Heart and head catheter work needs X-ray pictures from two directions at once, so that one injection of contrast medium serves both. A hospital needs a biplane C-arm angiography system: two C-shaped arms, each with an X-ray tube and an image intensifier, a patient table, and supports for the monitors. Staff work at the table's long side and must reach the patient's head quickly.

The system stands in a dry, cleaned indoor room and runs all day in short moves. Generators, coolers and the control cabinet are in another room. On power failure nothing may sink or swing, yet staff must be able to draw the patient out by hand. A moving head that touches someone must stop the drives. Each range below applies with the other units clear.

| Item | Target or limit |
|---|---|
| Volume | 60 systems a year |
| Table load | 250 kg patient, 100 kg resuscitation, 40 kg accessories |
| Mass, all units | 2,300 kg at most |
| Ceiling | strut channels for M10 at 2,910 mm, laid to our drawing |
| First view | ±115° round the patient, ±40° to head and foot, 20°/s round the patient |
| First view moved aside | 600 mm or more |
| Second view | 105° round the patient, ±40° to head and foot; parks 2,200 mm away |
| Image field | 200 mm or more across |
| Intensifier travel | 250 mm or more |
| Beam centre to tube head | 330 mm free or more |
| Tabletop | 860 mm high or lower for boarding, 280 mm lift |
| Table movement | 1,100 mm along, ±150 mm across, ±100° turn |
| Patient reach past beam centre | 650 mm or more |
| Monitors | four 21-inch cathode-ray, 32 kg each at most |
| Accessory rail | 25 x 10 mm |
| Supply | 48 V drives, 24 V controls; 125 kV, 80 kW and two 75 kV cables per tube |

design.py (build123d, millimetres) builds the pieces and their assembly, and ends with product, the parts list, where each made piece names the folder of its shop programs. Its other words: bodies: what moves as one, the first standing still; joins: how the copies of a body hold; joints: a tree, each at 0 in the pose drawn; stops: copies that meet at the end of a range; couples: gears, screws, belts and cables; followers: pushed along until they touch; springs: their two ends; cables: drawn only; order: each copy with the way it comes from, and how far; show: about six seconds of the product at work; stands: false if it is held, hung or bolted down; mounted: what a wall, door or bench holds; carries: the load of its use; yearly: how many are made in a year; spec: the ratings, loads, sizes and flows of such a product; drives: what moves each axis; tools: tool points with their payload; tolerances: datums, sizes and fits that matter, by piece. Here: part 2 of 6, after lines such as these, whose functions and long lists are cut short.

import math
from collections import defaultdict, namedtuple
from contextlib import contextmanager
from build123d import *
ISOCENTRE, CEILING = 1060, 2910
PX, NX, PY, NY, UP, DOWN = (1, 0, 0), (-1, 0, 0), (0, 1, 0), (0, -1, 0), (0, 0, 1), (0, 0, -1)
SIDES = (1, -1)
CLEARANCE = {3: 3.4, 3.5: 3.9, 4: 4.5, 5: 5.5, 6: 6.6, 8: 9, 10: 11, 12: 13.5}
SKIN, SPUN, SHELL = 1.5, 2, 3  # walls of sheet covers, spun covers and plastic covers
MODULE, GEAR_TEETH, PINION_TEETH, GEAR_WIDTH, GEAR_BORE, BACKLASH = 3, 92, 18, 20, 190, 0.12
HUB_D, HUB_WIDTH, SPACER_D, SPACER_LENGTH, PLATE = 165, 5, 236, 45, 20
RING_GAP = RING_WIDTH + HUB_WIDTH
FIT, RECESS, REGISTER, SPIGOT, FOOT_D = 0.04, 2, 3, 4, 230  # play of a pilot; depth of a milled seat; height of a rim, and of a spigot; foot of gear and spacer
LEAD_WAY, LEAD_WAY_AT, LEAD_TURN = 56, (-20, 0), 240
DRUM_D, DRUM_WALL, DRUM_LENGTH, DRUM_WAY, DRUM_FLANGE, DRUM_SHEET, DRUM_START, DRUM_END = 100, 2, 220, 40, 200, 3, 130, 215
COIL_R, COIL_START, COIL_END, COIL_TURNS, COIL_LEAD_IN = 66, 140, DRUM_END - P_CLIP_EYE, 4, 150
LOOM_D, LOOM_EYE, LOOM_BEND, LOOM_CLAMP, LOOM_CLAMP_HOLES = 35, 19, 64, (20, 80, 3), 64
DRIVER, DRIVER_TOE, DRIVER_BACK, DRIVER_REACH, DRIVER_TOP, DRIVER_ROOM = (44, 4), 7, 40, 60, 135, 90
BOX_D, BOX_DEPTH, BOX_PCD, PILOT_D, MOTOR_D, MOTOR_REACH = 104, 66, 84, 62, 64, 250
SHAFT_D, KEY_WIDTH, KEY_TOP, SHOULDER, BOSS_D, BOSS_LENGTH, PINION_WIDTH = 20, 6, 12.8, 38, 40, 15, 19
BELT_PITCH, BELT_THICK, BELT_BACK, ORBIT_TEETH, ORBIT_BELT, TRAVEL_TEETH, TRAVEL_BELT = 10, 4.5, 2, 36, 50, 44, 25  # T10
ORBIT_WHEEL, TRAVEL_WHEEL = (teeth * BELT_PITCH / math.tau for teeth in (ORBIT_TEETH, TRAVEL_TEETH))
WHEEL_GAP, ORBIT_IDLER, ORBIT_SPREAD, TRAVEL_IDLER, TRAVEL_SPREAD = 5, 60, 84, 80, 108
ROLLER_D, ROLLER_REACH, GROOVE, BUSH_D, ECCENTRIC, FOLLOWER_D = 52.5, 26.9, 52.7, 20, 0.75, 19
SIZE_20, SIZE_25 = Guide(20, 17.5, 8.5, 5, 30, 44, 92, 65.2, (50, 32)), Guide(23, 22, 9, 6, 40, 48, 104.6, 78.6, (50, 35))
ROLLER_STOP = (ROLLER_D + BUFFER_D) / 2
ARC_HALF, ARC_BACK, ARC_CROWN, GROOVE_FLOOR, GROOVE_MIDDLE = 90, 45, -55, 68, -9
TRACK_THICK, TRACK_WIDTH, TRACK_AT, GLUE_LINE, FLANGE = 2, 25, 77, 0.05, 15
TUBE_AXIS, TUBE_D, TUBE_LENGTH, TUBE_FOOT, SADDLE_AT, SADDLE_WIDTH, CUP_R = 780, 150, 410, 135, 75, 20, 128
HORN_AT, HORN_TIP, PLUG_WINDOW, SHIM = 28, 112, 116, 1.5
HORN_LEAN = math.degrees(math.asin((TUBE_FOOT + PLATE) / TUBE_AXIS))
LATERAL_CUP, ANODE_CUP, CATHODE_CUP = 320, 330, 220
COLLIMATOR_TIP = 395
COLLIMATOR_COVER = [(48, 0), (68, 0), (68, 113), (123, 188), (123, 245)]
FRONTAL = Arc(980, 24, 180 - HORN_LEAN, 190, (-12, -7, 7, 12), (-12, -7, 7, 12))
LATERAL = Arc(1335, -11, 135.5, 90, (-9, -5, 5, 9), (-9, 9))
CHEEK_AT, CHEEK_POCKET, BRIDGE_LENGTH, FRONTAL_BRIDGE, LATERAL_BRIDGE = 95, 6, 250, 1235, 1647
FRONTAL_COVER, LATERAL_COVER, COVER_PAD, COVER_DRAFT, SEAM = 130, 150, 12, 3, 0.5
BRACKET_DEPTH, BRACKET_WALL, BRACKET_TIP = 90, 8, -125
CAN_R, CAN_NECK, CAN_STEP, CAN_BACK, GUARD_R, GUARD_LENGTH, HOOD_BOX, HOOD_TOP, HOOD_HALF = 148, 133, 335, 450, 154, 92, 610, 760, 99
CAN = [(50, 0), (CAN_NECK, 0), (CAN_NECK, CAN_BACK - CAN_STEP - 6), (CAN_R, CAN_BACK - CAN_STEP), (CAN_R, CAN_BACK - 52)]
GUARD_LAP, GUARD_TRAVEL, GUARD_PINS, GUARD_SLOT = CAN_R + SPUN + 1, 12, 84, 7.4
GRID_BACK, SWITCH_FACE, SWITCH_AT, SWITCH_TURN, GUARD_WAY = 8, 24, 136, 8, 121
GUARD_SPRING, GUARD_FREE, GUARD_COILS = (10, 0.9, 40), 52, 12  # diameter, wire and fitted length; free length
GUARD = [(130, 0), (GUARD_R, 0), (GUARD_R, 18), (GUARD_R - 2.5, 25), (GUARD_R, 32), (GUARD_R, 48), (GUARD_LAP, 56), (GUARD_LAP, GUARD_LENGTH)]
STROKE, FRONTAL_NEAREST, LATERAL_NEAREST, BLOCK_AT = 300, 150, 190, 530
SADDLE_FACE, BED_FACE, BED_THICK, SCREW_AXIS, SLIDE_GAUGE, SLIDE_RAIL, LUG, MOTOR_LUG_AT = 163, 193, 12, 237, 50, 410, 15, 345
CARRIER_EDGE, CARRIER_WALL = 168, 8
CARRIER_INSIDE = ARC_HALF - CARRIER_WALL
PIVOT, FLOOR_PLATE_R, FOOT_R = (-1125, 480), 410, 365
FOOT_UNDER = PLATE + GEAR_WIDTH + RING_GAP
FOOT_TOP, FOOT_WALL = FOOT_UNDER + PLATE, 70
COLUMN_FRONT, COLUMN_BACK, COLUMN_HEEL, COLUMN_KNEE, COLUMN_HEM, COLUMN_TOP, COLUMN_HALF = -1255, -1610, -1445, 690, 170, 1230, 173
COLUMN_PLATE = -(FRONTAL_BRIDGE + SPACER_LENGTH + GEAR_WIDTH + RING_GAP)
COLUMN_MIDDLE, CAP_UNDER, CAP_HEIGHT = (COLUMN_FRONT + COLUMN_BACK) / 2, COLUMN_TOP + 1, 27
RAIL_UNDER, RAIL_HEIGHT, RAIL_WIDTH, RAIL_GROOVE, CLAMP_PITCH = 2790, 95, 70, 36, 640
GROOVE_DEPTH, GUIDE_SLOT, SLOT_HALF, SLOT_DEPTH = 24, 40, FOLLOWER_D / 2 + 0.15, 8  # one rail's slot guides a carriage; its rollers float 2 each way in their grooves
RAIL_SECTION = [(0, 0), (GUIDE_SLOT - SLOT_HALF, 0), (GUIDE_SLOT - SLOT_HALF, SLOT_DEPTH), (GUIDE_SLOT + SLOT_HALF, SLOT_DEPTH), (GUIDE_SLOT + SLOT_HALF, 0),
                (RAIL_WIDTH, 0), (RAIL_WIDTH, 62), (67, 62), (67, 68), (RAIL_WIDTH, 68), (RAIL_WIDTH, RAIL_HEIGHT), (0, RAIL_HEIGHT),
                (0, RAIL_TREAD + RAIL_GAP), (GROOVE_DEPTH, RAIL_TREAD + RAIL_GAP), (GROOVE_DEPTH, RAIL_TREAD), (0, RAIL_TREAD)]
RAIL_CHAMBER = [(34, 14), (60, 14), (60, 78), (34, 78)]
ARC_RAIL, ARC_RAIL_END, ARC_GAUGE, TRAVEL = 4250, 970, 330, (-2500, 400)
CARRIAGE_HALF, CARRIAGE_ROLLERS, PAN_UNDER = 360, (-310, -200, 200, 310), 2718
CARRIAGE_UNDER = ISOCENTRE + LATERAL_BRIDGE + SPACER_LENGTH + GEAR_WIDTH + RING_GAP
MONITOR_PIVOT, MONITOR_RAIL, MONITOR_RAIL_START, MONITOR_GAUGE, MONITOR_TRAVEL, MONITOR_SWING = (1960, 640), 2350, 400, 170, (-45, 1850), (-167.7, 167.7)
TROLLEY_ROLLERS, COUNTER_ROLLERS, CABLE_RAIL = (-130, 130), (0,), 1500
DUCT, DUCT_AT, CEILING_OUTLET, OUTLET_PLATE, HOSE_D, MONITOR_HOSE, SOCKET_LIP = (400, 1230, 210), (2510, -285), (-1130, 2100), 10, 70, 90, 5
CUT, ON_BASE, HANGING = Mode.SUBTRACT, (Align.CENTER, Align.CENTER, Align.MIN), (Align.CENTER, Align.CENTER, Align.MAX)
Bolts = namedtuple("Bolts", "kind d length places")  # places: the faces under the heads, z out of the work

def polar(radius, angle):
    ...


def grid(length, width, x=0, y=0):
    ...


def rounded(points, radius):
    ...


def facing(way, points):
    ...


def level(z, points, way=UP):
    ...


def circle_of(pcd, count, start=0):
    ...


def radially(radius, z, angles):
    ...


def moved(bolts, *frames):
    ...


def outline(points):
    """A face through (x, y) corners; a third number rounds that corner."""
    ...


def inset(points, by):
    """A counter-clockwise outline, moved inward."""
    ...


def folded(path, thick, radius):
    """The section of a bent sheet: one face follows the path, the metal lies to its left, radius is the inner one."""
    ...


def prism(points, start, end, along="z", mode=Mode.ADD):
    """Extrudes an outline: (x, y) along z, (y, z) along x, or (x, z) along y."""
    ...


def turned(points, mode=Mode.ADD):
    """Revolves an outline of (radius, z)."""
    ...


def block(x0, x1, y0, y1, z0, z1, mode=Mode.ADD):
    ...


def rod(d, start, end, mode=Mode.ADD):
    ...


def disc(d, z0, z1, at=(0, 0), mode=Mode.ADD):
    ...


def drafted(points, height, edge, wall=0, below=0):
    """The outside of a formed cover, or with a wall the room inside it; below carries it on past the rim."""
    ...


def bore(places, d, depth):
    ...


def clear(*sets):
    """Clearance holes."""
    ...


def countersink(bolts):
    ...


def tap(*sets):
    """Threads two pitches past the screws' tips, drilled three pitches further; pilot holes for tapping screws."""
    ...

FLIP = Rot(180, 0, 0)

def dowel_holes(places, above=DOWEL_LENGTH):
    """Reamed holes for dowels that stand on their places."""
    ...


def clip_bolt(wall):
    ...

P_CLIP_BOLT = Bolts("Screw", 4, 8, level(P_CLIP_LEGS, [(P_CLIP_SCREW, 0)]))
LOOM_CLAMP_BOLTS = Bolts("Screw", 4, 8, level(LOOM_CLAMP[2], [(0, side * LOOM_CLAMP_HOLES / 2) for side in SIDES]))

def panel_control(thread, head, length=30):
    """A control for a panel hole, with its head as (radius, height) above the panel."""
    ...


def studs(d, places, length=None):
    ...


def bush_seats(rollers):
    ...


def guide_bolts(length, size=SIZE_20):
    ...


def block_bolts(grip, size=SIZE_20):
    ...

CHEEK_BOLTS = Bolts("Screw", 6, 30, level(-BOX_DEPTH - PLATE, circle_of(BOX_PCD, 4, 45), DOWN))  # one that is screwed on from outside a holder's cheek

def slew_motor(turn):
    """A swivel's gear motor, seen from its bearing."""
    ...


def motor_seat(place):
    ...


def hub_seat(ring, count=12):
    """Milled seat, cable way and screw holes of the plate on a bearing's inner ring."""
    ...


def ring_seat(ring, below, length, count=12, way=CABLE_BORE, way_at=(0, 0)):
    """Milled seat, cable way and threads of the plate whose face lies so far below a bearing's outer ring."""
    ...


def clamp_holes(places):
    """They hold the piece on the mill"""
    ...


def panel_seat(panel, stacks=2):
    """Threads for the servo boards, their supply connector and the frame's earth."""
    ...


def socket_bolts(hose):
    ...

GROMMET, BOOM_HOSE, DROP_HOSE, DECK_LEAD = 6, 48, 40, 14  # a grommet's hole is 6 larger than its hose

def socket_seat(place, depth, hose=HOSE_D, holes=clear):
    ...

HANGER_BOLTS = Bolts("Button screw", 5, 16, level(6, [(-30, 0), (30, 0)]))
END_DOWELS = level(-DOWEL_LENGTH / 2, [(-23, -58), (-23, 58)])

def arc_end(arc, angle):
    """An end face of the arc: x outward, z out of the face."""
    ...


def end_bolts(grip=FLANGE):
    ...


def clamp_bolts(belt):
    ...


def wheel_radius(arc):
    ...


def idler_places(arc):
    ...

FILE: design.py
def roller_places(arc, side):
    spots = [(arc.radius + GROOVE_MIDDLE, a) for a in arc.rollers] + [(arc.radius + ARC_BACK + TRACK_THICK + GROOVE / 2, a) for a in arc.backs]
    return [Rot(0, 0, arc.holder + a) * Pos(r, 0, side * CHEEK_AT) * Rot(90 + side * 90, 0, -side * 90) for r, a in spots]


def orbit_motor(arc):
    return Pos(*polar(wheel_radius(arc), arc.holder), BOX_DEPTH - CHEEK_AT) * Rot(0, 0, 265 if arc is FRONTAL else 20)


def bridge_place(arc):
    """The bridge's outer face, z toward the bearing."""
    return Plane((-FRONTAL_BRIDGE, 0, 0), PY, NX).location if arc is FRONTAL else Plane((0, LATERAL_BRIDGE, 0), PX, PY).location


def cover_points(arc):
    return [(-1160, 40), (-1060, -420)] if arc is FRONTAL else [(-250, 1335), (250, 1335)]


FRONTAL_PORTS, PORT_D = [(-1120, 85), (-1040, -530)], 44
LATERAL_PORT, HOSE_HANGER, HANGER_REACH = Pos(385, 1460, LATERAL_COVER), Pos(-385, 1400, LATERAL_COVER), 70
HOSE_BAR, HOSE_POSTS, HOLDER_LAMP = (860, 120, 8), [(-255, 1420), (-40, 1492), (40, 1492), (255, 1420)], (-1149, -20)
HOSE_BAR_BOLTS = Bolts("Sunk screw", 6, 45, level(LATERAL_COVER - SHELL, HOSE_POSTS))
BRIDGE_RING = Pos(0, 0, SPACER_LENGTH + GEAR_WIDTH)
BRIDGE_BOLTS = Bolts("Screw", 8, 40, level(0, [*grid(160, 2 * CHEEK_AT + PLATE), *grid(224, 2 * CHEEK_AT + PLATE)]))
FRONTAL_CHEEK = [(PLATE - FRONTAL_BRIDGE, 122, 4), (PLATE - FRONTAL_BRIDGE, -135, 30), (-1100, -465, 20), (*polar(1085, 205.5), 20), (*polar(952, 205), 10),
                 (*polar(979, 190), 880), (*polar(952, 175), 10), (-1080, 122, 30)]
LATERAL_CHEEK = [(*polar(1307, 101.8), 10), (0, 1330, 1180), (*polar(1307, 78.2), 10), (292, 1420, 30), (130, LATERAL_BRIDGE - PLATE, 10), (-130, LATERAL_BRIDGE - PLATE, 10), (-292, 1420, 30)]
FRONTAL_POCKETS = [rounded([(-1175, -110), (-1078, -104), (-1078, -10), (-1175, 5)], 15), rounded([(-1100, -380), (-1025, -347), (-1052, -258), (-1145, -255)], 15)]
LATERAL_POCKETS = [rounded([(side * 112, 1360), (side * 165, 1355), (side * 225, 1460), (side * 125, 1585), (side * 65, 1585)][::side], 15) for side in SIDES]


def cheek_pockets(pockets):
    for pocket in pockets:
        for side in SIDES:
            room = Solid.make_loft([(Plane.XY.offset(side * (PLATE / 2 - depth)) * outline(inset(pocket, depth / 2))).outer_wire() for depth in (-4, CHEEK_POCKET)], True)
            add(room.fillet(3, room.edges().group_by(Axis.Z)[min(side, 0)]), mode=CUT)


def holder_cheek(arc, shape, pockets):
    """A sand casting about z = 0, pocketed from both faces and drilled right through, so that it serves on either side"""
    with BuildPart() as cheek:
        prism(shape, -PLATE / 2, PLATE / 2)
        cheek_pockets(pockets)
        spots = lambda places: [tuple(p.position)[:2] for p in places]
        bore(level(PLATE / 2, spots(bush_seats(roller_places(arc, 1)))), BUSH_D, PLATE)
        bore(level(PLATE / 2, spots(idler_places(arc))), CLEARANCE[8], PLATE)
        bore(level(PLATE / 2, spots(moved(CHEEK_BOLTS, orbit_motor(arc)).places)), CLEARANCE[6], PLATE)
        bore(level(PLATE / 2, cover_points(arc)), 4, PLATE)
        if arc is FRONTAL:
            bore(level(PLATE / 2, FRONTAL_PORTS[:1]), 24, PLATE)
        else:
            bore(level(PLATE / 2, HOSE_POSTS), 6, PLATE)
        tap(moved(BRIDGE_BOLTS, Pos(0, 0, CHEEK_AT + PLATE / 2) * bridge_place(arc)))
    return cheek.part


def make_frontal_cheek():
    return holder_cheek(FRONTAL, FRONTAL_CHEEK, FRONTAL_POCKETS)


def make_lateral_cheek():
    return holder_cheek(LATERAL, LATERAL_CHEEK, LATERAL_POCKETS)


LEAD_SEAT = Rot(0, 0, LEAD_TURN)
LEAD_BOLTS = Bolts("Screw", 5, 10, level(DRIVER[1] - RECESS, [(15, 12 * side) for side in SIDES]))
DRUM_CLIP, DRIVER_CLAMP = Plane((0, COIL_R, 0), PY, DOWN).location, Pos(DRIVER_REACH, 0, DRIVER_TOP)


def make_holder_bridge():
    with BuildPart() as bridge:
        prism(rounded(grid(BRIDGE_LENGTH, SPACER_D), 6), -PLATE, 0)
        ring_seat(BRIDGE_RING, SPACER_LENGTH + GEAR_WIDTH, 100, way=LEAD_WAY, way_at=polar(LEAD_WAY_AT[0], LEAD_TURN))
        clear(BRIDGE_BOLTS)
        tap(moved(LEAD_BOLTS, LEAD_SEAT))
    return bridge.part


def make_drum_foot():
    """Screwed to the frontal holder's bridge, so that the cable drum turns with the arm"""
    with BuildPart() as foot:
        disc(DRUM_D, -RECESS, DRIVER[1] - RECESS)
        disc(DRUM_WAY, -RECESS, DRIVER[1] - RECESS, LEAD_WAY_AT, CUT)
        clear(LEAD_BOLTS)
    return foot.part


def make_drum_tube():
    """Reaches through the bearing into the column. The leads lie round it in a loose coil and return through it; foot and flanges are TIG-welded on"""
    with BuildPart() as tube:
        disc(DRUM_D, 0, DRUM_LENGTH)
        disc(DRUM_D - 2 * DRUM_WALL, 0, DRUM_LENGTH, mode=CUT)
    return tube.part


def make_drum_flange():
    """Keeps the coil off the bearing's screws"""
    with BuildPart() as flange:
        disc(DRUM_FLANGE, 0, DRUM_SHEET)
        disc(DRUM_D + 0.4, 0, DRUM_SHEET, mode=CUT)
    return flange.part


def make_drum_end():
    """The coil's turning end is clipped to it, and leaves by its slot"""
    with BuildPart() as end:
        add(make_drum_flange())
        with BuildSketch():
            SlotCenterPoint((30, COIL_R), (42, COIL_R), 14)
        extrude(amount=DRUM_SHEET, mode=CUT)
        tap(moved(P_CLIP_BOLT, DRUM_CLIP))
    return end.part


def make_loom_driver():
    """Stands on the lateral holder's bridge, reaches up through the swivel, and leads the loop's inner end round"""
    (width, thick), tip = DRIVER, DRIVER_REACH + LOOM_CLAMP[0] / 2
    with BuildPart() as driver:
        prism(folded([(DRIVER_TOE, -RECESS), (DRIVER_BACK, -RECESS), (DRIVER_BACK, DRIVER_TOP - thick), (tip, DRIVER_TOP - thick)], thick, 5), -width / 2, width / 2, "y")
        prism(rounded(grid(*LOOM_CLAMP[:2], DRIVER_REACH), 4), DRIVER_TOP - thick, DRIVER_TOP)
        clear(LEAD_BOLTS)
        tap(moved(LOOM_CLAMP_BOLTS, DRIVER_CLAMP))
    return driver.part


FRONTAL_SHELL = rounded([(-1246, 145), (-1246, -140), (-1084, -639), polar(936, 210.5)], 20) + [(*polar(988, 190.8), 880), (*polar(936, 171), 20)]
LATERAL_HALF = [(*polar(1294, 71.5), 22), (552, 1505, 22), (512, 1545, 15), (508, 1620, 25), (380, 1655, 60)]
LATERAL_SHELL = [(0, 1358, 1220), *LATERAL_HALF, *[(-x, y, r) for x, y, r in LATERAL_HALF[::-1]]]
LATERAL_PAD = [(0, 1387, 1220), (*polar(1328, 72.5), 20), (*polar(1590, 71.2), 20), (0, 1688, 1400), (*polar(1590, 108.8), 20), (*polar(1328, 107.5), 20)]


def frontal_cover_form(side, wall=0, below=0):
    return drafted(frontal_shell(side), FRONTAL_COVER - SEAM, 10, wall, below)


def lateral_cover_form(wall=0, below=0):
    height = LATERAL_COVER - COVER_PAD - SEAM
    with BuildPart() as form:
        add(drafted(LATERAL_SHELL, height, 12, wall, below))
        extrude(Plane.XY.offset(height - wall) * outline(inset(LATERAL_PAD, 0.41 * wall)), COVER_PAD, taper=45)
        fillet(form.edges().group_by(Axis.Z)[-1], 7 - wall)
    return form.part


def cover_notches(arc):
    """Where a cover's rim gives way to the arc and to the bridge, and how deep."""
    bridge = grid(60, 254, -FRONTAL_BRIDGE) if arc is FRONTAL else grid(256, 60, 0, LATERAL_BRIDGE)
    return [(Face(Wire.make_circle(arc.radius + ARC_BACK + 16)), ARC_HALF + 6), (outline(bridge), SPACER_D / 2)]


def notch(notches):
    for room, depth in notches:
        extrude(room, depth, mode=CUT)


def frontal_shell(side):
    return [(x, side * y, r) for x, y, r in FRONTAL_SHELL][::side]


def frontal_cover(side):
    with BuildPart() as cover:
        add(frontal_cover_form(side))
        add(frontal_cover_form(side, SHELL, 1), mode=CUT)
        notch(cover_notches(FRONTAL))
        bore(level(FRONTAL_COVER, [(x, side * y) for x, y in cover_points(FRONTAL)]), CLEARANCE[4], 6)
        if side < 0:
            bore(level(FRONTAL_COVER, [(x, -y) for x, y in FRONTAL_PORTS]), PORT_D + GROMMET, 6)
        else:
            bore(level(FRONTAL_COVER, [HOLDER_LAMP]), 8.2, 6)
    return cover.part


def make_frontal_near_cover():
    return frontal_cover(1)


def make_frontal_far_cover():
    return frontal_cover(-1)


def end_face(side):
    """On the seam of the lateral covers' end: y toward the near cover, z out of the face."""
    low, high = (Vector(side * x, y) for x, y, _ in LATERAL_HALF[:2])
    return Plane(low + (high - low) * 0.68, (high - low) * side, (high - low).rotate(Axis.Z, -side * 90)).location


TIE_PLACES, TIE_THICK = [end_face(side) for side in SIDES], 2
TIE_BOLTS = Bolts("Tapping screw", 3.5, 9.5, [Pos(0, SEAM, 0) * Rot(-COVER_DRAFT, 0, 0) * Pos(side * 68, 10, 0) for side in SIDES])


def make_cover_tie():
    """Lies behind the seam, bonded to the far cover and screwed to the near one."""
    slope = math.tan(math.radians(COVER_DRAFT))
    with BuildPart() as tie:
        prism(folded([(y, (SEAM - abs(y)) * slope - SHELL) for y in (20, 0, -20)], TIE_THICK, 3), -80, 80, "x")
        tap(TIE_BOLTS)
    return tie.part


def make_hose_bar():
    """Lies behind the far cover, and takes the hose's pull from its socket and hanger to the cheek"""
    top = LATERAL_COVER - SHELL
    with BuildPart() as bar:
        prism(rounded(grid(*HOSE_BAR[:2], 0, 1445), 8), top - HOSE_BAR[2], top)
        socket_seat(LATERAL_PORT, SHELL + HOSE_BAR[2], holes=tap)
        tap(moved(HANGER_BOLTS, HOSE_HANGER))
        countersink(HOSE_BAR_BOLTS)
    return bar.part


def make_hose_bar_spacer():
    with BuildPart() as spacer:
        disc(16, 0, LATERAL_COVER - SHELL - HOSE_BAR[2] - CHEEK_AT - PLATE)
        disc(CLEARANCE[6], 0, LATERAL_COVER, mode=CUT)
    return spacer.part


def make_pilot_lamp():
    return panel_control(8, [(6, 0), (6, 2), (4, 2), (4, 5, 2)], 14)


def lateral_cover(far):
    with BuildPart() as cover:
        add(lateral_cover_form())
        add(lateral_cover_form(SHELL, 1), mode=CUT)
        notch(cover_notches(LATERAL))
        bore(level(LATERAL_COVER, cover_points(LATERAL)), CLEARANCE[4], 6)
        if far:
            socket_seat(LATERAL_PORT, 6)
            clear(moved(HANGER_BOLTS, HOSE_HANGER))
        else:
            clear(moved(TIE_BOLTS, *[Pos(0, 0, -SEAM) * p for p in TIE_PLACES]))
    return cover.part


def make_lateral_near_cover():
    return lateral_cover(far=False)


def make_lateral_far_cover():
    return lateral_cover(far=True)


# ---------------------------------------------------------------- intensifier carriers and slides; x is the beam, y toward the carrier

def flange_corner(arc, outward, off=0):
    """A corner of the carrier's flange."""
    angle = abs(arc.start)
    (x, y), (dx, dy) = polar(arc.radius + outward, angle), polar(off, angle + (-90 if arc is FRONTAL else 90))
    return x + dx, y + dy


FRONTAL_NOSE = [flange_corner(FRONTAL, ARC_CROWN - 4), (745, 345), (668, 282), (540, 262), (540, CARRIER_EDGE)]
FRONTAL_TAIL = [(1135, CARRIER_EDGE), (1135, 285), (1040, 410), flange_corner(FRONTAL, ARC_BACK + 4)]
LATERAL_NOSE = [flange_corner(LATERAL, ARC_BACK, FLANGE), (1310, 355), (645, 355), (560, 275), (560, CARRIER_EDGE)]
LATERAL_TAIL = [(1170, CARRIER_EDGE), (1225, CARRIER_EDGE), flange_corner(LATERAL, ARC_CROWN - 1)]
FRONTAL_INLET, LATERAL_INLET = Pos(965, 325, -ARC_HALF) * FLIP, Pos(930, 355, 0) * Rot(-90, 0, 0)
FRONTAL_LOOP, LATERAL_LOOP, LOOP_D = (820, 305), (1130, 310), 36
LATERAL_FLANGE = FLIP * arc_end(LATERAL, LATERAL.start)


def bed_bolts(side):
    return Bolts("Button screw", 6, 20, level(side * ARC_HALF, [(x, BED_FACE + BED_THICK / 2) for x in (-60, 150, 360)], (0, 0, side)))


def make_carrier_flange():
    with BuildPart() as flange:
        block(ARC_CROWN, ARC_BACK, -CARRIER_INSIDE, CARRIER_INSIDE, 0, FLANGE)
        disc(56, 0, FLANGE, mode=CUT)
        clear(end_bolts())
        dowel_holes(END_DOWELS)
    return flange.part


def carrier_side(shape, nearest, side, loop=None, inlet=None):
    with BuildPart() as plate:
        prism(shape, *sorted((side * CARRIER_INSIDE, side * ARC_HALF)))
        if shape is LATERAL_CARRIER:
            tap(HATCH_BOLTS)
        clear(moved(bed_bolts(side), Pos(nearest + BLOCK_AT, 0, 0)))
        if loop:
            disc(LOOP_D + GROMMET, -ARC_HALF, ARC_HALF, loop, CUT)
        if inlet:
            socket_seat(inlet, CARRIER_WALL, holes=tap)
    return plate.part


def make_frontal_carrier_side():
    return carrier_side(FRONTAL_TAIL + FRONTAL_NOSE, FRONTAL_NEAREST, 1)


def make_frontal_carrier_hose_side():
    return carrier_side(FRONTAL_TAIL + FRONTAL_NOSE, FRONTAL_NEAREST, -1, FRONTAL_LOOP, FRONTAL_INLET)


LATERAL_CARRIER = [*LATERAL_TAIL[1:], flange_corner(LATERAL, ARC_BACK), *LATERAL_NOSE]


def make_lateral_carrier_side():
    return carrier_side(LATERAL_CARRIER, LATERAL_NEAREST, 1)


def make_lateral_carrier_hose_side():
    return carrier_side(LATERAL_CARRIER, LATERAL_NEAREST, -1, LATERAL_LOOP)


def carrier_wrap(path):
    prism(folded(path, 4, 6), -CARRIER_INSIDE, CARRIER_INSIDE)


def make_frontal_carrier_nose():
    with BuildPart() as wrap:
        carrier_wrap(FRONTAL_NOSE)
    return wrap.part


def make_frontal_carrier_tail():
    with BuildPart() as wrap:
        carrier_wrap(FRONTAL_TAIL)
    return wrap.part


def make_lateral_carrier_nose():
    with BuildPart() as wrap:
        carrier_wrap([(1215, 355), *LATERAL_NOSE[2:]])
        socket_seat(LATERAL_INLET, 4, holes=tap)
    return wrap.part


HATCH_BOLTS = Bolts("Button screw", 4, 10, facing(PY, [(x, 357, side * (ARC_HALF - 4)) for x in (1230, 1295) for side in SIDES]))


def make_lateral_carrier_hatch():
    """Comes off to reach the flange's screws"""
    with BuildPart() as hatch:
        prism(folded([(1216, 355), (1311, 355), (LATERAL_NOSE[0][0] + 1, LATERAL_NOSE[0][1])], 2, 2), -ARC_HALF - 2, ARC_HALF + 2)
        clear(HATCH_BOLTS)
    return hatch.part


def make_lateral_carrier_tail():
    with BuildPart() as wrap:
        carrier_wrap(LATERAL_TAIL)
    return wrap.part


def slide_guides(x):
    return [Pos(x, BED_FACE, side * SLIDE_GAUGE) * Rot(90, 0, 0) for side in SIDES]


MOTOR_LUG_BOLTS = Bolts("Screw", 6, 25, facing(NY, [(MOTOR_LUG_AT + LUG / 2, BED_FACE, side * 16) for side in SIDES]))
NUT_LUG_BOLTS = Bolts("Screw", 6, 20, facing(NY, [(0, SADDLE_FACE - 8, side * 14) for side in SIDES]))
NUT_BOLTS = Bolts("Screw", 5, 25, facing(NX, [(-LUG / 2 - 10, SCREW_AXIS, side * 19) for side in SIDES]))
SLIDE_MOTOR_BOLTS = Bolts("Screw", 5, 25, facing(NX, [(MOTOR_LUG_AT, SCREW_AXIS, side * 19) for side in SIDES]))
SLIDE_PLUG = (MOTOR_LUG_AT + 40, SCREW_AXIS, -40)


def make_slide_bed():
    """The ends of its slot stop the nut's lug"""
    with BuildPart() as bed:
        block(-130, 448, BED_FACE, BED_FACE + BED_THICK, -CARRIER_INSIDE, CARRIER_INSIDE)
        block(-LUG / 2, STROKE + LUG / 2, BED_FACE, BED_FACE + BED_THICK, -28, 28, CUT)
        bore(moved(guide_bolts(SLIDE_RAIL), *slide_guides(STROKE / 2)).places, 5, SIZE_20.top + BED_THICK)
        tap(bed_bolts(1), bed_bolts(-1))
        clear(MOTOR_LUG_BOLTS)
    return bed.part


def forked_lug(x, foot, gap):
    block(x, x + LUG, foot, SCREW_AXIS + 12, -26, 26)
    rod(gap, (x, SCREW_AXIS, 0), (x + LUG, SCREW_AXIS, 0), CUT)
    block(x, x + LUG, SCREW_AXIS, SCREW_AXIS + 12, -gap / 2, gap / 2, CUT)


def make_nut_lug():
    with BuildPart() as lug:
        forked_lug(-LUG / 2, SADDLE_FACE, 28.6)
        tap(NUT_LUG_BOLTS, NUT_BOLTS)
    return lug.part


def make_motor_lug():
    with BuildPart() as lug:
        forked_lug(MOTOR_LUG_AT, BED_FACE + BED_THICK, 20)
        tap(MOTOR_LUG_BOLTS)
        clear(SLIDE_MOTOR_BOLTS)
    return lug.part


def make_slide_motor():
    x = MOTOR_LUG_AT + LUG
    with BuildPart() as motor:
        prism(rounded(grid(56, 56, SCREW_AXIS), 8), x, x + 55, "x")
        rod(52, (x + 55, SCREW_AXIS, 0), (x + 74, SCREW_AXIS, 0))
        rod(40, (x + 74, SCREW_AXIS, 0), (x + 86, SCREW_AXIS, 0))
        rod(16, (*SLIDE_PLUG[:2], 0), SLIDE_PLUG)
        rod(12.1, (x, SCREW_AXIS, 0), (x + 36, SCREW_AXIS, 0), CUT)
        tap(SLIDE_MOTOR_BOLTS)
    return motor.part


def make_slide_screw():
    with BuildPart() as screw:
        rod(16, (-25, SCREW_AXIS, 0), (MOTOR_LUG_AT + LUG - 1, SCREW_AXIS, 0))
        rod(12, (MOTOR_LUG_AT, SCREW_AXIS, 0), (MOTOR_LUG_AT + LUG + 36, SCREW_AXIS, 0))
    return screw.part


def make_slide_nut():
    x = -LUG / 2 - 10
    with BuildPart() as nut:
        rod(48, (x, SCREW_AXIS, 0), (x + 10, SCREW_AXIS, 0))
        rod(28, (x, SCREW_AXIS, 0), (x + 50, SCREW_AXIS, 0))
        rod(16.1, (x, SCREW_AXIS, 0), (x + 50, SCREW_AXIS, 0), CUT)
        clear(NUT_BOLTS)
    return nut.part


# ---------------------------------------------------------------- intensifier; z runs back from its face, y toward the carrier

ON_SADDLE = Pos(0, 0, BLOCK_AT) * Rot(0, -90, 0)
CAMERA_BOLTS = Bolts("Screw", 8, 35, level(CAN_BACK + 16, grid(124, 124)))
GUARD_BOLTS = Bolts("Screw", 4, 8, radially(CAN_R + SPUN, GUARD_PINS, range(0, 360, 90)))  # their heads guide and stop the guard
CAN_BOLTS = Bolts("Button screw", 4, 10, radially(CAN_R + SPUN, 312, range(35, 360, 45)))
GUARD_INSERT, GUARD_QUARTERS = GUARD_BOLTS.places[0] * Pos(0, 0, -SPUN - 0.2), [Rot(0, 0, a) for a in range(0, 360, 90)]
SPRING_AT, GUARD_SWITCHES = (SWITCH_AT + 2, 0), level(SWITCH_FACE, circle_of(2 * SWITCH_AT, 4, SWITCH_TURN), DOWN)
HOOD_SCREWS = (-35, 100)
HOOD_BOLTS = Bolts("Button screw", 4, 12, [p for side in SIDES for p in facing((side, 0, 0), [(side * HOOD_HALF, y, CAN_BACK + 4) for y in HOOD_SCREWS])])
HOOD_PORT = (HOOD_HALF, 112, CAN_BACK + 50)
SLIDE_KEYS = facing(NX, [(-HOOD_HALF, 125, z) for z in (500, 615, 650)])
HOOD_PLAN = [(-HOOD_HALF, SADDLE_FACE), (-HOOD_HALF, -72), (-62, -112), (62, -112), (HOOD_HALF, -72), (HOOD_HALF, SADDLE_FACE)]
HOOD_RISER, HOOD_BACK, HOOD_SEAM, HOOD_DOME = 78, 690, -52, [(0, 0), (66, 0), (66, HOOD_TOP - HOOD_BOX - SPUN)]


def spun(mandrel):
    turned(folded(mandrel[::-1], SPUN, 6))


def make_intensifier_can():
    """Stands on its closed end, as it is spun."""
    upright = FLIP * Pos(0, 0, SPUN - CAN_BACK)
    with BuildPart() as can:
        spun(CAN)
        clear(*[moved(bolts, upright) for bolts in (CAMERA_BOLTS, GUARD_BOLTS, CAN_BOLTS)])
        disc(9, -SPUN, 0, polar(GUARD_WAY, -45), CUT)
    return can.part


def make_intensifier_tube():
    with BuildPart() as tube:
        face = GRID_BACK + GUARD_TRAVEL + 1
        turned([(0, face), (126, face, 6), (126, 100), (140, 125), (140, 305), (CAN_R - 0.1, 305), (CAN_R - 0.1, 319, 2), (112, 319, 6), (112, CAN_BACK - SPUN, 4), (0, CAN_BACK - SPUN)])
        add(Rot(0, 0, 45) * Pos(115, -4, 250) * Solid.make_box(40, 8, 80), mode=CUT)  # the guard's lead passes here
        tap(CAMERA_BOLTS, CAN_BOLTS)
    return tube.part

def make_scatter_grid():
    with BuildPart() as plate:
        turned([(0, 4), (125, 4), (125, 0), (GUARD[0][0] - 0.3, 0), (GUARD[0][0] - 0.3, SPUN), (CAN_R - 0.5, SPUN), (CAN_R - 0.5, GRID_BACK), (0, GRID_BACK)])
    return plate.part


def guard_slots():
    """As the guard ring stands on its lip."""
    middles = [Plane((*polar(GUARD_LAP - 1, a), GUARD_PINS - SPUN - GUARD_TRAVEL / 2), UP, (*polar(1, a), 0)) for a in range(0, 360, 90)]
    return [middle * outline(rounded(grid(GUARD_TRAVEL + 7.1, GUARD_SLOT), 3.5)) for middle in middles]


def make_guard_ring():
    """Stands on its lip, as it is spun. It yields to a touch, and its switches stop the drives."""
    with BuildPart() as ring:
        spun(GUARD)
        for slot in guard_slots():
            extrude(slot, 2 * SPUN, mode=CUT)
    return ring.part


def make_switch_block():
    """Four sit in the can's mouth, each with one of the guard's springs, switches and guide screws"""
    r, back, floor = CAN_R - GLUE_LINE, GUARD_PINS + 10, GRID_BACK + GUARD_SPRING[2]
    section = [(127.5, SWITCH_FACE), (r, SWITCH_FACE), (r, back - 1), (r - 1, back), (r - 3, back), (r - 3, SWITCH_FACE + 4), (127.5, SWITCH_FACE + 4)]
    with BuildPart() as seat:
        revolve(Plane.XZ.rotated((0, 0, -4)) * outline(section), Axis.Z, SWITCH_TURN + 8)
        with Locations(GUARD_INSERT * Pos(0, 0, -1)):
            Cylinder(6, 8, align=HANGING)
        disc(GUARD_SPRING[0] + 6, SWITCH_FACE, floor + 3, SPRING_AT)
        disc(GUARD_SPRING[0] + 1, SWITCH_FACE, floor, SPRING_AT, CUT)
        bore([GUARD_SWITCHES[0] * FLIP * Pos(0, 0, 4)], 8.3, 4)
        bore(GUARD_BOLTS.places[:1], 5, 12)
    return seat.part


def make_guard_spring():
    d, wire_d, length = GUARD_SPRING
    with BuildPart() as spring:
        turned(grid(wire_d, length, (d - wire_d) / 2, length / 2))
    return spring.part


def make_guard_switch():
    with BuildPart() as switch:
        add(panel_control(8, [(5.5, 0), (5.5, 2)]))
        disc(4.06, -GUARD_TRAVEL - 6, 2, mode=CUT)
    return switch.part


def make_switch_plunger():
    with BuildPart() as plunger:
        turned([(0, -4), (2, -4), (2, SWITCH_FACE - GRID_BACK, 1), (0, SWITCH_FACE - GRID_BACK)])
    return plunger.part


def make_intensifier_saddle():
    with BuildPart() as saddle:
        prism(folded([(-100, CAN_BACK), (SADDLE_FACE, CAN_BACK), (SADDLE_FACE, 680)], 8, 12), 3.3 - HOOD_HALF, HOOD_HALF - 3.3, "x")
        for side in SIDES:
            prism([(side * 64, -101), (side * 100, -101), (side * 100, -62)], CAN_BACK, CAN_BACK + 8, mode=CUT)
        disc(100, CAN_BACK, CAN_BACK + 8, mode=CUT)
        disc(9, CAN_BACK, CAN_BACK + 8, polar(GUARD_WAY, 45), CUT)
        clear(CAMERA_BOLTS, moved(NUT_LUG_BOLTS, ON_SADDLE), moved(block_bolts(8), *[ON_SADDLE * p for p in slide_guides(0)]))
        tap(HOOD_BOLTS)
    return saddle.part


def make_camera():
    """Light distributor, lens with iris, and pickup tube"""
    with BuildPart() as camera:
        prism(rounded(grid(146, 146), 10), CAN_BACK + 8, CAN_BACK + 16)
        prism(rounded(grid(104, 104), 10), CAN_BACK + 16, HOOD_BOX - 40)
        turned([(0, HOOD_BOX - 40), (35, HOOD_BOX - 40), (35, HOOD_BOX), (46, HOOD_BOX), (46, HOOD_TOP - 20, 5), (0, HOOD_TOP - 20)])
        rod(20, (0, 50, HOOD_PORT[2]), (0, 62, HOOD_PORT[2]))
        clear(CAMERA_BOLTS)
    return camera.part


def hood_step():
    """The hood's walls are lower in front, where the dome stands; slots in the hem take its screws."""
    prism([(-120, HOOD_BOX - SHELL), (HOOD_RISER + SHELL, HOOD_BOX - SHELL, 5 + SHELL), (HOOD_RISER + SHELL, HOOD_BACK - SHELL, 5), (200, HOOD_BACK - SHELL), (200, HOOD_TOP), (-120, HOOD_TOP)],
          -HOOD_HALF, HOOD_HALF, "x", CUT)
    for y in HOOD_SCREWS:
        prism(rounded(grid(CLEARANCE[4], 13, y, CAN_BACK), 2), -HOOD_HALF, HOOD_HALF, "x", CUT)


def make_hood_wall():
    with BuildPart() as wall:
        prism(folded([*HOOD_PLAN[:-1], (HOOD_HALF, HOOD_SEAM)], SHELL, 5), CAN_BACK, HOOD_BACK)
        hood_step()
        bore(SLIDE_KEYS, 16.2, SHELL)
    return wall.part


def make_hood_side():
    with BuildPart() as side:
        block(HOOD_HALF - SHELL, HOOD_HALF, HOOD_SEAM, SADDLE_FACE, CAN_BACK, HOOD_BACK)
        hood_step()
        bore(facing(PX, [HOOD_PORT]), LOOP_D + GROMMET, SHELL)
    return side.part


def make_hood_top():
    with BuildPart() as top:
        prism(folded([(SADDLE_FACE, HOOD_BACK), (HOOD_RISER, HOOD_BACK), (HOOD_RISER, HOOD_BOX), (HOOD_PLAN[2][1], HOOD_BOX)], SHELL, 5), -HOOD_HALF, HOOD_HALF, "x")
        prism([HOOD_PLAN[0], *rounded(HOOD_PLAN[1:-1], 5 + SHELL), HOOD_PLAN[-1]], CAN_BACK, HOOD_TOP, mode=Mode.INTERSECT)
        disc(120, HOOD_BOX - SHELL, HOOD_BOX, mode=CUT)
    return top.part


def make_hood_dome():
    """Stands on its closed end, as it is spun."""
    with BuildPart() as dome:
        spun(HOOD_DOME)
    return dome.part


def make_slide_key():
    """It runs the slide from the intensifier's side."""
    return panel_control(16, [(11, 0), (11, 2), (8, 2), (8, 4, 1)], 18)


# ---------------------------------------------------------------- X-ray tube; z is its axis, x the beam

COLLIMATOR = Rot(0, 90, 0)
PORT_BOLTS = Bolts("Screw", 6, 25, level(TUBE_FOOT + 13.6, circle_of(76, 4, 45)))  # on washers, in wide holes: the collimator is shifted until its field is centred
TUBE_DOWEL = facing(NX, [(TUBE_D / 2 + 13, 0, 0)])  # in a saddle's seat; it aims the beam port
COLLIMATOR_BOLTS = Bolts("Button screw", 4, 10, radially(COLLIMATOR_COVER[-1][0] + SPUN, TUBE_FOOT + 26, (30, 150, 270)))
CAP_BOLTS = Bolts("Screw", 8, 40, facing(NX, [(-24, side * 100, 0) for side in SIDES]))  # the saddle's foot points to +x
FOOT_HOLES = grid(56, 2 * SADDLE_AT)
CUP_BOLTS = Bolts("Button screw", 4, 12, radially(CUP_R + SPUN, 0, (-45, 45)))
FRONTAL_HORNS, LATERAL_HORNS = 90 - HORN_LEAN, 180


def foot_bolts(grip):
    return Bolts("Screw", 8, {8: 25, 20: 40}[grip], facing(PX, [(TUBE_FOOT + grip, y, z) for y, z in FOOT_HOLES]))


def tube_assembly(horns):
    """Oil-filled housing with its beam port, two 75 kV sockets and end caps"""
    r, end = TUBE_D / 2, TUBE_LENGTH / 2
    with BuildPart() as tube:
        turned([(0, -end), (r + 3, -end, 10), (r + 3, 25 - end), (r, 25 - end), (r, end - 25), (r + 3, end - 25), (r + 3, end, 10), (0, end)])
        rod(100, (0, 0, 0), (TUBE_FOOT, 0, 0))
        for side in SIDES:
            rod(48, (0, 0, side * HORN_AT), (*polar(HORN_TIP, horns), side * HORN_AT))
        block(TUBE_FOOT - 25, TUBE_FOOT, -14, 14, -14, 14, CUT)
        tap(moved(PORT_BOLTS, COLLIMATOR))
        dowel_holes([Rot(0, 0, horns) * Pos(0, 0, SADDLE_AT) * p for p in TUBE_DOWEL], 1)
    return tube.part


def make_frontal_tube():
    return tube_assembly(FRONTAL_HORNS)


def make_lateral_tube():
    return tube_assembly(LATERAL_HORNS)


def make_tube_saddle(seat=TUBE_D):
    with BuildPart() as saddle:
        disc(2 * CUP_R - 0.4, -SADDLE_WIDTH / 2, SADDLE_WIDTH / 2)
        block(0, TUBE_FOOT - SHIM, -45, 45, -SADDLE_WIDTH / 2, SADDLE_WIDTH / 2)
        block(-CUP_R, 1, -CUP_R, CUP_R, -SADDLE_WIDTH, SADDLE_WIDTH, CUT)
        disc(seat, -SADDLE_WIDTH, SADDLE_WIDTH, mode=CUT)
        tap(CAP_BOLTS, CUP_BOLTS, moved(foot_bolts(20), Pos(0, 0, SADDLE_AT)))
        dowel_holes(TUBE_DOWEL)
    return saddle.part


def make_saddle_shim():
    """Changed for a thicker or thinner one, to bring the focus onto the intensifier's axis"""
    with BuildPart() as shim:
        prism(rounded(grid(90, SADDLE_WIDTH), 2), TUBE_FOOT - SHIM, TUBE_FOOT, "x")
        clear(moved(foot_bolts(20), Pos(0, 0, SADDLE_AT)))
    return shim.part


def make_tube_cap(seat=TUBE_D):
    with BuildPart() as cap:
        disc(TUBE_D + 32, -SADDLE_WIDTH / 2, SADDLE_WIDTH / 2)
        block(-24, 0, -112, 112, -SADDLE_WIDTH / 2, SADDLE_WIDTH / 2)
        block(-1, CUP_R, -CUP_R, CUP_R, -SADDLE_WIDTH, SADDLE_WIDTH, CUT)
        disc(seat, -SADDLE_WIDTH, SADDLE_WIDTH, mode=CUT)
        clear(CAP_BOLTS)
    return cap.part


def cup_mandrel(length):
    return [(0, 0), (CUP_R, 0), (CUP_R, length - SEAM)]


def cup_notches(horns):
    """For the beam port and for the saddle's foot, each with its depth."""
    return [(outline(grid(70, 106, CUP_R)), 53), (Rot(0, 0, horns) * outline(grid(70, 94, CUP_R)), SADDLE_AT + 12)]


def tube_cup(length, horns):
    """Stands on its closed end."""
    with BuildPart() as cup:
        spun(cup_mandrel(length))
        notch([(Pos(0, 0, length - depth) * room, depth) for room, depth in cup_notches(horns)])
        clear(moved(CUP_BOLTS, Pos(0, 0, length - SADDLE_AT) * Rot(0, 0, horns)))
    return cup.part


def make_lateral_tube_cup():
    return tube_cup(LATERAL_CUP, LATERAL_HORNS)


def make_anode_cup():
    return tube_cup(ANODE_CUP, -FRONTAL_HORNS)


def make_cathode_cup():
    return tube_cup(CATHODE_CUP, FRONTAL_HORNS)


def make_collimator():
    z, r = TUBE_FOOT, COLLIMATOR_COVER[-1][0] - 0.2
    with BuildPart() as collimator:
        turned([(20, z), (r, z), (r, z + 40), (105, z + 40), (105, z + 75), (60, z + 135), (60, COLLIMATOR_TIP - 8), (49, COLLIMATOR_TIP - 8), (49, z + 12), (20, z + 12)])
        bore(PORT_BOLTS.places, 9, 14)
        tap(COLLIMATOR_BOLTS)
    return collimator.part


def make_port_washer():
    with BuildPart() as washer:
        disc(18, -1.6, 0)
        disc(6.4, -1.6, 0, mode=CUT)
    return washer.part


def make_contact_pad():
    """On the collimator's nose; a touch stops the drives."""
    with BuildPart() as pad:
        turned([(44, COLLIMATOR_TIP), (64, COLLIMATOR_TIP), (64, COLLIMATOR_TIP + 8, 4), (44, COLLIMATOR_TIP + 8, 2)])
    return pad.part


def make_collimator_cover():
    with BuildPart() as cover:
        spun(COLLIMATOR_COVER)
        clear(moved(COLLIMATOR_BOLTS, FLIP * Pos(0, 0, SPUN - COLLIMATOR_TIP)))
    return cover.part


FRONTAL_TUBE, LATERAL_TUBE = Pos(-TUBE_AXIS, 0, 0), Pos(-TUBE_AXIS, 0, 0) * Rot(-90, 0, 0)
PLATE_TUBE = math.sqrt(TUBE_AXIS ** 2 - (TUBE_FOOT + PLATE) ** 2) - FRONTAL.radius  # where the tube's axis stands over its plate
DUCT_BOLTS = Bolts("Tapping screw", 3.5, 32, level(PLATE, [(PLATE_TUBE + 130, side * 70) for side in SIDES]))


def make_tube_plate():
    """Carries the frontal tube on the C's end."""
    with BuildPart() as plate:
        prism(rounded([(PLATE_TUBE - 48, -ARC_HALF), (ARC_BACK, -ARC_HALF), (ARC_BACK, ARC_HALF), (PLATE_TUBE - 48, ARC_HALF)], 5), 0, PLATE)
        prism(rounded(grid(60, PLUG_WINDOW, PLATE_TUBE), 20), 0, PLATE, mode=CUT)  # passes both 75 kV plugs and their ring nuts
        bore(level(PLATE, [(PLATE_TUBE + x, y) for x, y in FOOT_HOLES]), CLEARANCE[8], PLATE)
        clear(end_bolts(PLATE), DUCT_BOLTS)
        dowel_holes(END_DOWELS)
    return plate.part


def make_tube_duct():
    """Covers the cables between the C and the tube's plate."""
    side = [(PLATE_TUBE - 46, 0), (PLATE_TUBE - 46, -45, 25), (-150, -100, 40), (ARC_CROWN - 11, -125), (ARC_CROWN - 2, 0)]
    with BuildPart() as duct:
        prism(side, 2 - ARC_HALF, ARC_HALF - 2, "y")
        prism([(PLATE_TUBE - 43, 1), *inset(side, SHELL)[1:3], (ARC_CROWN + 5, -126.5), (ARC_CROWN + 5, 1)], 5 - ARC_HALF, ARC_HALF - 5, "y", CUT)
        for way in SIDES:
            block(PLATE_TUBE + 124, PLATE_TUBE + 136, way * 64, way * (ARC_HALF - 4), -18, 0)
        tap(DUCT_BOLTS)
    return duct.part


BRACKET_WEB = -TUBE_AXIS - TUBE_FOOT
BRACKET_BACK = BRACKET_WEB - BRACKET_DEPTH
BRACKET_BOLTS = Bolts("Button screw", 4, 10, [p for side in SIDES for p in level(side * (ARC_HALF + SKIN), [(BRACKET_BACK + 12, y) for y in (15, 420, 825)], (0, 0, side))])
BRACKET_WINDOW = rounded(grid(PLUG_WINDOW, 90), 20)  # passes both 75 kV plugs and their ring nuts
BRACKET_LAMP, BRACKET_CLIPS = Pos(BRACKET_WEB - 41, -48, ARC_HALF), [Pos(BRACKET_WEB - 28, y, ARC_HALF - BRACKET_WALL) * FLIP for y in (15, 375)]


def mitre(x):
    """Where the lateral tube's bracket meets its flange."""
    angle = math.radians(LATERAL.end)
    return (FLANGE + x * math.sin(angle)) / math.cos(angle)


def make_bracket_flange():
    with BuildPart() as flange:
        block(ARC_CROWN - 14, ARC_BACK + 15, -ARC_HALF, ARC_HALF, 0, FLANGE)
        disc(56, 0, FLANGE, mode=CUT)
        clear(end_bolts())
        dowel_holes(END_DOWELS)
    return flange.part


def make_tube_bracket():
    with BuildPart() as bracket:
        prism([(BRACKET_BACK, BRACKET_TIP), (BRACKET_WEB, BRACKET_TIP), (BRACKET_WEB, mitre(BRACKET_WEB)), (BRACKET_BACK, mitre(BRACKET_BACK))], -ARC_HALF, ARC_HALF)
        block(BRACKET_BACK, BRACKET_WEB - BRACKET_WALL, BRACKET_TIP, 1100, BRACKET_WALL - ARC_HALF, ARC_HALF - BRACKET_WALL, CUT)
        prism(BRACKET_WINDOW, BRACKET_WEB - BRACKET_WALL, BRACKET_WEB, "x", CUT)
        bore([BRACKET_LAMP], 8.2, BRACKET_WALL)
        clear(moved(clip_bolt(BRACKET_WALL), *BRACKET_CLIPS))
        clear(moved(foot_bolts(BRACKET_WALL), LATERAL_TUBE * Rot(0, 0, LATERAL_HORNS)))
        tap(BRACKET_BOLTS)
    return bracket.part


def make_bracket_cover():
    x, z = BRACKET_BACK - 2 * SKIN, ARC_HALF + SKIN
    with BuildPart() as cover:
        prism(folded([(x + 28, z), (x, z), (x, -z), (x + 28, -z)], SKIN, SKIN), BRACKET_TIP + 2, mitre(BRACKET_BACK + 26), "y")
        prism(folded([(x, 0), (x, BRACKET_TIP - 2), (BRACKET_WEB, BRACKET_TIP - 2)], SKIN, SKIN), 3 - ARC_HALF, ARC_HALF - 3)
        clear(BRACKET_BOLTS)
    return cover.part


# ---------------------------------------------------------------- floor stand

STAND_RING = Pos(*PIVOT, PLATE + GEAR_WIDTH) * Rot(0, 0, 180)
ROTATION_RING = Plane((COLUMN_PLATE + RING_GAP, 0, ISOCENTRE), DOWN, NX).location
COLUMN_INSIDE = COLUMN_HALF - PLATE
FOOT_RIB = ([(-1262, COLUMN_HALF), (-1262, COLUMN_HALF + 60), (-1000, 420), (-1060, 600), (COLUMN_HEEL, 600), (COLUMN_HEEL, COLUMN_HALF)], 8, 12)
FOOT_LID_BOLTS = Bolts("Button screw", 4, 12, level(FOOT_TOP + FOOT_WALL + 3, [(COLUMN_HEEL + 4, 220), (COLUMN_HEEL + 4, 540), (-1120, 596), (-1266, 200)]))
COLUMN_PANEL = Plane((COLUMN_PLATE - PLATE, -20, 390), PY, NX).location
COLUMN_BOLTS = Bolts("Button screw", 4, 10, [p for side in SIDES for p in facing((0, side, 0), [(x, side * (COLUMN_HALF + SKIN), z) for x, z in ((-1400, 200), (-1580, 1200), (-1290, 1200))])])
COLUMN_BACK_BOLTS = Bolts("Button screw", 4, 10, facing(NX, [(COLUMN_BACK - SKIN, y, z) for y, z in grid(2 * COLUMN_HALF - PLATE, 440, 0, 960)]))
CAP_POINTS = [(COLUMN_MIDDLE - 100, side * (COLUMN_HALF - 40)) for side in SIDES]
COLUMN_OUTLET, HOSE_BOSS = Pos(COLUMN_MIDDLE + 40, -40, CAP_UNDER + CAP_HEIGHT), (110, 15)
COLUMN_CLIP = Plane((COLUMN_PLATE - PLATE, COIL_R, ISOCENTRE - COIL_LEAD_IN), PY, NX).location  # holds the coil's fixed end
COLUMN_CLAMP = Plane((-1485, -COLUMN_INSIDE, ISOCENTRE), UP, PY).location  # keeps the X-ray leads off the drum


def make_stand_floor_plate():
    with BuildPart() as plate:
        disc(2 * FLOOR_PLATE_R, 0, PLATE, PIVOT)
        ring_seat(STAND_RING, GEAR_WIDTH, 55)
        clamp_holes(level(PLATE, grid(220, 220, *PIVOT)))
        bore([Pos(*PIVOT) * p for p in level(PLATE, circle_of(620, 8))], CLEARANCE[12], PLATE)  # M12 floor anchors
    return plate.part


def make_stand_foot():
    with BuildPart() as foot:
        disc(2 * FOOT_R, FOOT_UNDER, FOOT_TOP, PIVOT)
        prism([(COLUMN_HEEL - 8, -COLUMN_HALF - 8, 10), (COLUMN_FRONT + 5, -COLUMN_HALF - 8, 10), (COLUMN_FRONT + 5, 60, 80), (-1100, 220), (-1100, 610), (COLUMN_HEEL - 8, 610)], FOOT_UNDER, FOOT_TOP)
        hub_seat(STAND_RING)
        motor_seat(STAND_RING * slew_motor(75))
        clamp_holes(level(FOOT_TOP, grid(150, 150, *PIVOT)))
    return foot.part


SKIRT_UNDER, SKIRT_WALL = FOOT_UNDER - 50, 4


def make_base_skirt():
    with BuildPart() as skirt:
        turned(grid(SKIRT_WALL, FOOT_UNDER - SKIRT_UNDER, FOOT_R - SKIRT_WALL / 2, (FOOT_UNDER + SKIRT_UNDER) / 2))
    return skirt.part


COLUMN_SHOE = ([(COLUMN_HEEL - 2, 280), (COLUMN_HEEL - 2, -COLUMN_HALF - 2), (COLUMN_FRONT, -COLUMN_HALF - 2), (COLUMN_FRONT, 130)], SKIRT_WALL, 6)


def make_column_shoe():
    with BuildPart() as shoe:
        prism(folded(*COLUMN_SHOE), SKIRT_UNDER, FOOT_UNDER)
    return shoe.part


def make_foot_rib():
    """Stiffens the foot between column and bearing, and walls in the swivel's motor"""
    with BuildPart() as rib:
        prism(folded(*FOOT_RIB), FOOT_TOP, FOOT_TOP + FOOT_WALL)
        tap(FOOT_LID_BOLTS)
    return rib.part


def make_foot_lid():
    with BuildPart() as lid:
        prism([(x, max(y, COLUMN_HALF + 8), 20 if y > 300 else 3) for x, y, _ in inset(FOOT_RIB[0], -3)], FOOT_TOP + FOOT_WALL, FOOT_TOP + FOOT_WALL + 3)
        clear(FOOT_LID_BOLTS)
    return lid.part


def column_side(side):
    front = COLUMN_FRONT - 7
    shape = [(COLUMN_HEEL, FOOT_TOP), (front, FOOT_TOP), (front, COLUMN_TOP), (COLUMN_BACK, COLUMN_TOP), (COLUMN_BACK, COLUMN_KNEE, 10), (COLUMN_HEEL, COLUMN_HEM)]
    prism(shape, *sorted((side * COLUMN_INSIDE, side * COLUMN_HALF)), "y")
    tap(COLUMN_BOLTS, COLUMN_BACK_BOLTS)


def make_column_side():
    with BuildPart() as side:
        column_side(-1)
        tap(moved(LOOM_CLAMP_BOLTS, COLUMN_CLAMP))
    return side.part


def make_column_cable_side():
    """The cables pass from the foot into the column here"""
    with BuildPart() as side:
        column_side(1)
        prism(rounded(grid(72, 130, COLUMN_HEEL + 50, FOOT_TOP), 10), COLUMN_INSIDE, COLUMN_HALF, "y", CUT)
    return side.part


def make_column_plate():
    with BuildPart() as plate:
        block(COLUMN_PLATE - PLATE, COLUMN_PLATE, -COLUMN_INSIDE, COLUMN_INSIDE, FOOT_TOP, COLUMN_TOP - 10)
        hub_seat(ROTATION_RING)
        motor_seat(ROTATION_RING * slew_motor(0))
        panel_seat(COLUMN_PANEL)
        tap(moved(P_CLIP_BOLT, COLUMN_CLIP))
        clamp_holes(facing(PX, [(COLUMN_PLATE, y, z) for y, z in grid(220, 360, 0, ISOCENTRE - 70)]))
    return plate.part


def make_column_shelf():
    with BuildPart() as shelf:
        block(COLUMN_BACK + 10, COLUMN_FRONT - 15, -COLUMN_INSIDE, COLUMN_INSIDE, COLUMN_TOP - 10, COLUMN_TOP)
        bore([COLUMN_OUTLET], HOSE_D, 60)
        tap(studs(4, level(COLUMN_TOP, CAP_POINTS), 10))
    return shelf.part


def make_hose_boss():
    """Stands on the shelf and takes the hose socket's screws, so that the cap carries nothing"""
    top = CAP_UNDER + CAP_HEIGHT - SHELL - COLUMN_TOP
    with BuildPart() as boss:
        turned(grid(HOSE_BOSS[1], top, (HOSE_BOSS[0] - HOSE_BOSS[1]) / 2, top / 2))
        tap(moved(socket_bolts(HOSE_D), Pos(0, 0, top + SHELL)))
    return boss.part


def column_cover(side):
    """The two covers meet by the column's far front corner"""
    y = side * (COLUMN_HALF + SKIN)
    with BuildPart() as cover:
        prism(folded([(COLUMN_FRONT, COLUMN_INSIDE + 5 + side * SEAM), (COLUMN_FRONT, y), (COLUMN_BACK, y)][::side], SKIN, 4), COLUMN_HEM, COLUMN_TOP)
        prism([(COLUMN_BACK, COLUMN_HEM), (COLUMN_HEEL, COLUMN_HEM), (COLUMN_BACK, COLUMN_KNEE)], -abs(y), abs(y), "y", CUT)
        bore(facing(PX, [(COLUMN_FRONT, 0, ISOCENTRE)]), MODULE * (GEAR_TEETH + 2) + 6, 3)
        clear(COLUMN_BOLTS)
    return cover.part


def make_column_near_cover():
    return column_cover(-1)


def make_column_far_cover():
    return column_cover(1)


def make_column_back():
    with BuildPart() as back:
        prism(folded([(COLUMN_HEEL - 2, COLUMN_HEM + 4), (COLUMN_BACK, COLUMN_KNEE), (COLUMN_BACK, COLUMN_TOP)], SKIN, 4), -COLUMN_HALF, COLUMN_HALF, "y")
        for z in range(1040, 1160, 20):  # vents
            prism(rounded(grid(200, 6, 0, z), 2.5), COLUMN_BACK - 3, COLUMN_BACK, "x", CUT)
        clear(COLUMN_BACK_BOLTS)
    return back.part


def column_cap_form(wall=0, below=0):
    return drafted(rounded(grid(COLUMN_FRONT - COLUMN_BACK + 4, 2 * COLUMN_HALF + 6, COLUMN_MIDDLE), 20), CAP_HEIGHT, 16, wall, below)


def make_column_cap():
    with BuildPart() as cap:
        add(column_cap_form())
        add(column_cap_form(SHELL, 1), mode=CUT)
        bore(level(CAP_HEIGHT, CAP_POINTS), CLEARANCE[4], 6)
        socket_seat(Pos(0, 0, -CAP_UNDER) * COLUMN_OUTLET, 6)
    return cap.part


# ---------------------------------------------------------------- ceiling rails; x along the rail from its middle, y outward

RAIL_CAP_BOLTS = Bolts("Button screw", 5, 16, facing(PX, [(5, 60, 7), (5, 12, 80)]))
CEILING_BLOCK_BOLTS = Bolts("Screw", 10, 30, level(RAIL_HEIGHT + 14, [(0, 47)]))
CEILING_RELIEF, ANCHOR_SINK = 4, 15
ANCHOR_BOLTS = Bolts("Screw", 10, 25, level(RAIL_HEIGHT + ANCHOR_SINK, [(0, -15), (0, 85)], DOWN))
RAIL_MIDDLE = ARC_RAIL_END - ARC_RAIL / 2
MONITOR_MIDDLE = MONITOR_RAIL_START + MONITOR_RAIL / 2
ARC_STOPS = (CARRIAGE_ROLLERS[0] + TRAVEL[0] - ROLLER_STOP - RAIL_MIDDLE, CARRIAGE_ROLLERS[-1] + TRAVEL[1] + ROLLER_STOP - RAIL_MIDDLE)
MONITOR_STOPS = [MONITOR_PIVOT[1] + TROLLEY_ROLLERS[k] + MONITOR_TRAVEL[k] + way * ROLLER_STOP - MONITOR_MIDDLE for k, way in enumerate((-1, 1))]
TRAVEL_MOTOR = Pos(0, WHEEL_GAP + TRAVEL_WHEEL - ARC_GAUGE, CARRIAGE_UNDER)
TRAVEL_SPOT = (TRAVEL_SPREAD, BELT_THICK + 0.1 + TRAVEL_IDLER / 2 - WHEEL_GAP - TRAVEL_WHEEL)
TRAVEL_IDLERS = [TRAVEL_MOTOR * Pos(side * TRAVEL_SPREAD, TRAVEL_SPOT[1], PLATE) for side in SIDES]
BELT_HEIGHT = CARRIAGE_UNDER + SHOULDER + BOSS_LENGTH + TRAVEL_BELT / 2 - RAIL_UNDER
BELT_END = ARC_RAIL / 2 - 90
TRAVEL_CLAMPS = [Plane((side * BELT_END, 0, BELT_HEIGHT), (-side, 0, 0), NY).location for side in SIDES]
POSITION_AT, POSITION_LENGTH = 490, 160
FLAG, FLAG_NECK, FLAG_FOOT = 50, (10, 45), 25  # the flag's square head; its neck, from and to, inward from the pan's side; its foot on the pan's end
SWITCH_BOX = Pos(RAIL_MIDDLE + POSITION_AT, RAIL_WIDTH, 44) * Rot(-90, 0, 0)
SWITCH_BOLTS = Bolts("Screw", 5, 20, level(12, [(-50, 15), (50, 15)]))


def ceiling_blocks(length):
    count = int((length - 200) // CLAMP_PITCH) + 1
    return [Pos((k - (count - 1) / 2) * CLAMP_PITCH, 0, 0) for k in range(count)]


def rail_buffers(stops):
    return facing(NY, [(x, GROOVE_DEPTH, RAIL_GROOVE) for x in stops])


def rail_cap_bolts(length, side):
    return RAIL_CAP_BOLTS._replace(places=facing((side, 0, 0), [(side * (length / 2 + 5), p.position.Y, p.position.Z) for p in RAIL_CAP_BOLTS.places]))


def ceiling_rail(length, stops=()):
    prism(RAIL_SECTION, -length / 2, length / 2, "x")
    prism(RAIL_CHAMBER, -length / 2, length / 2, "x", CUT)
    tap(moved(CEILING_BLOCK_BOLTS, *ceiling_blocks(length)))
    if stops:
        tap(studs(8, rail_buffers(stops), 12), rail_cap_bolts(length, 1), rail_cap_bolts(length, -1))


def make_arc_rail():
    with BuildPart() as rail:
        ceiling_rail(ARC_RAIL, ARC_STOPS)
        tap(moved(clamp_bolts(TRAVEL_BELT), *TRAVEL_CLAMPS), moved(SWITCH_BOLTS, SWITCH_BOX))
    return rail.part


def make_monitor_rail():
    with BuildPart() as rail:
        ceiling_rail(MONITOR_RAIL, MONITOR_STOPS)
    return rail.part


def make_cable_rail():
    with BuildPart() as rail:
        ceiling_rail(CABLE_RAIL)
    return rail.part
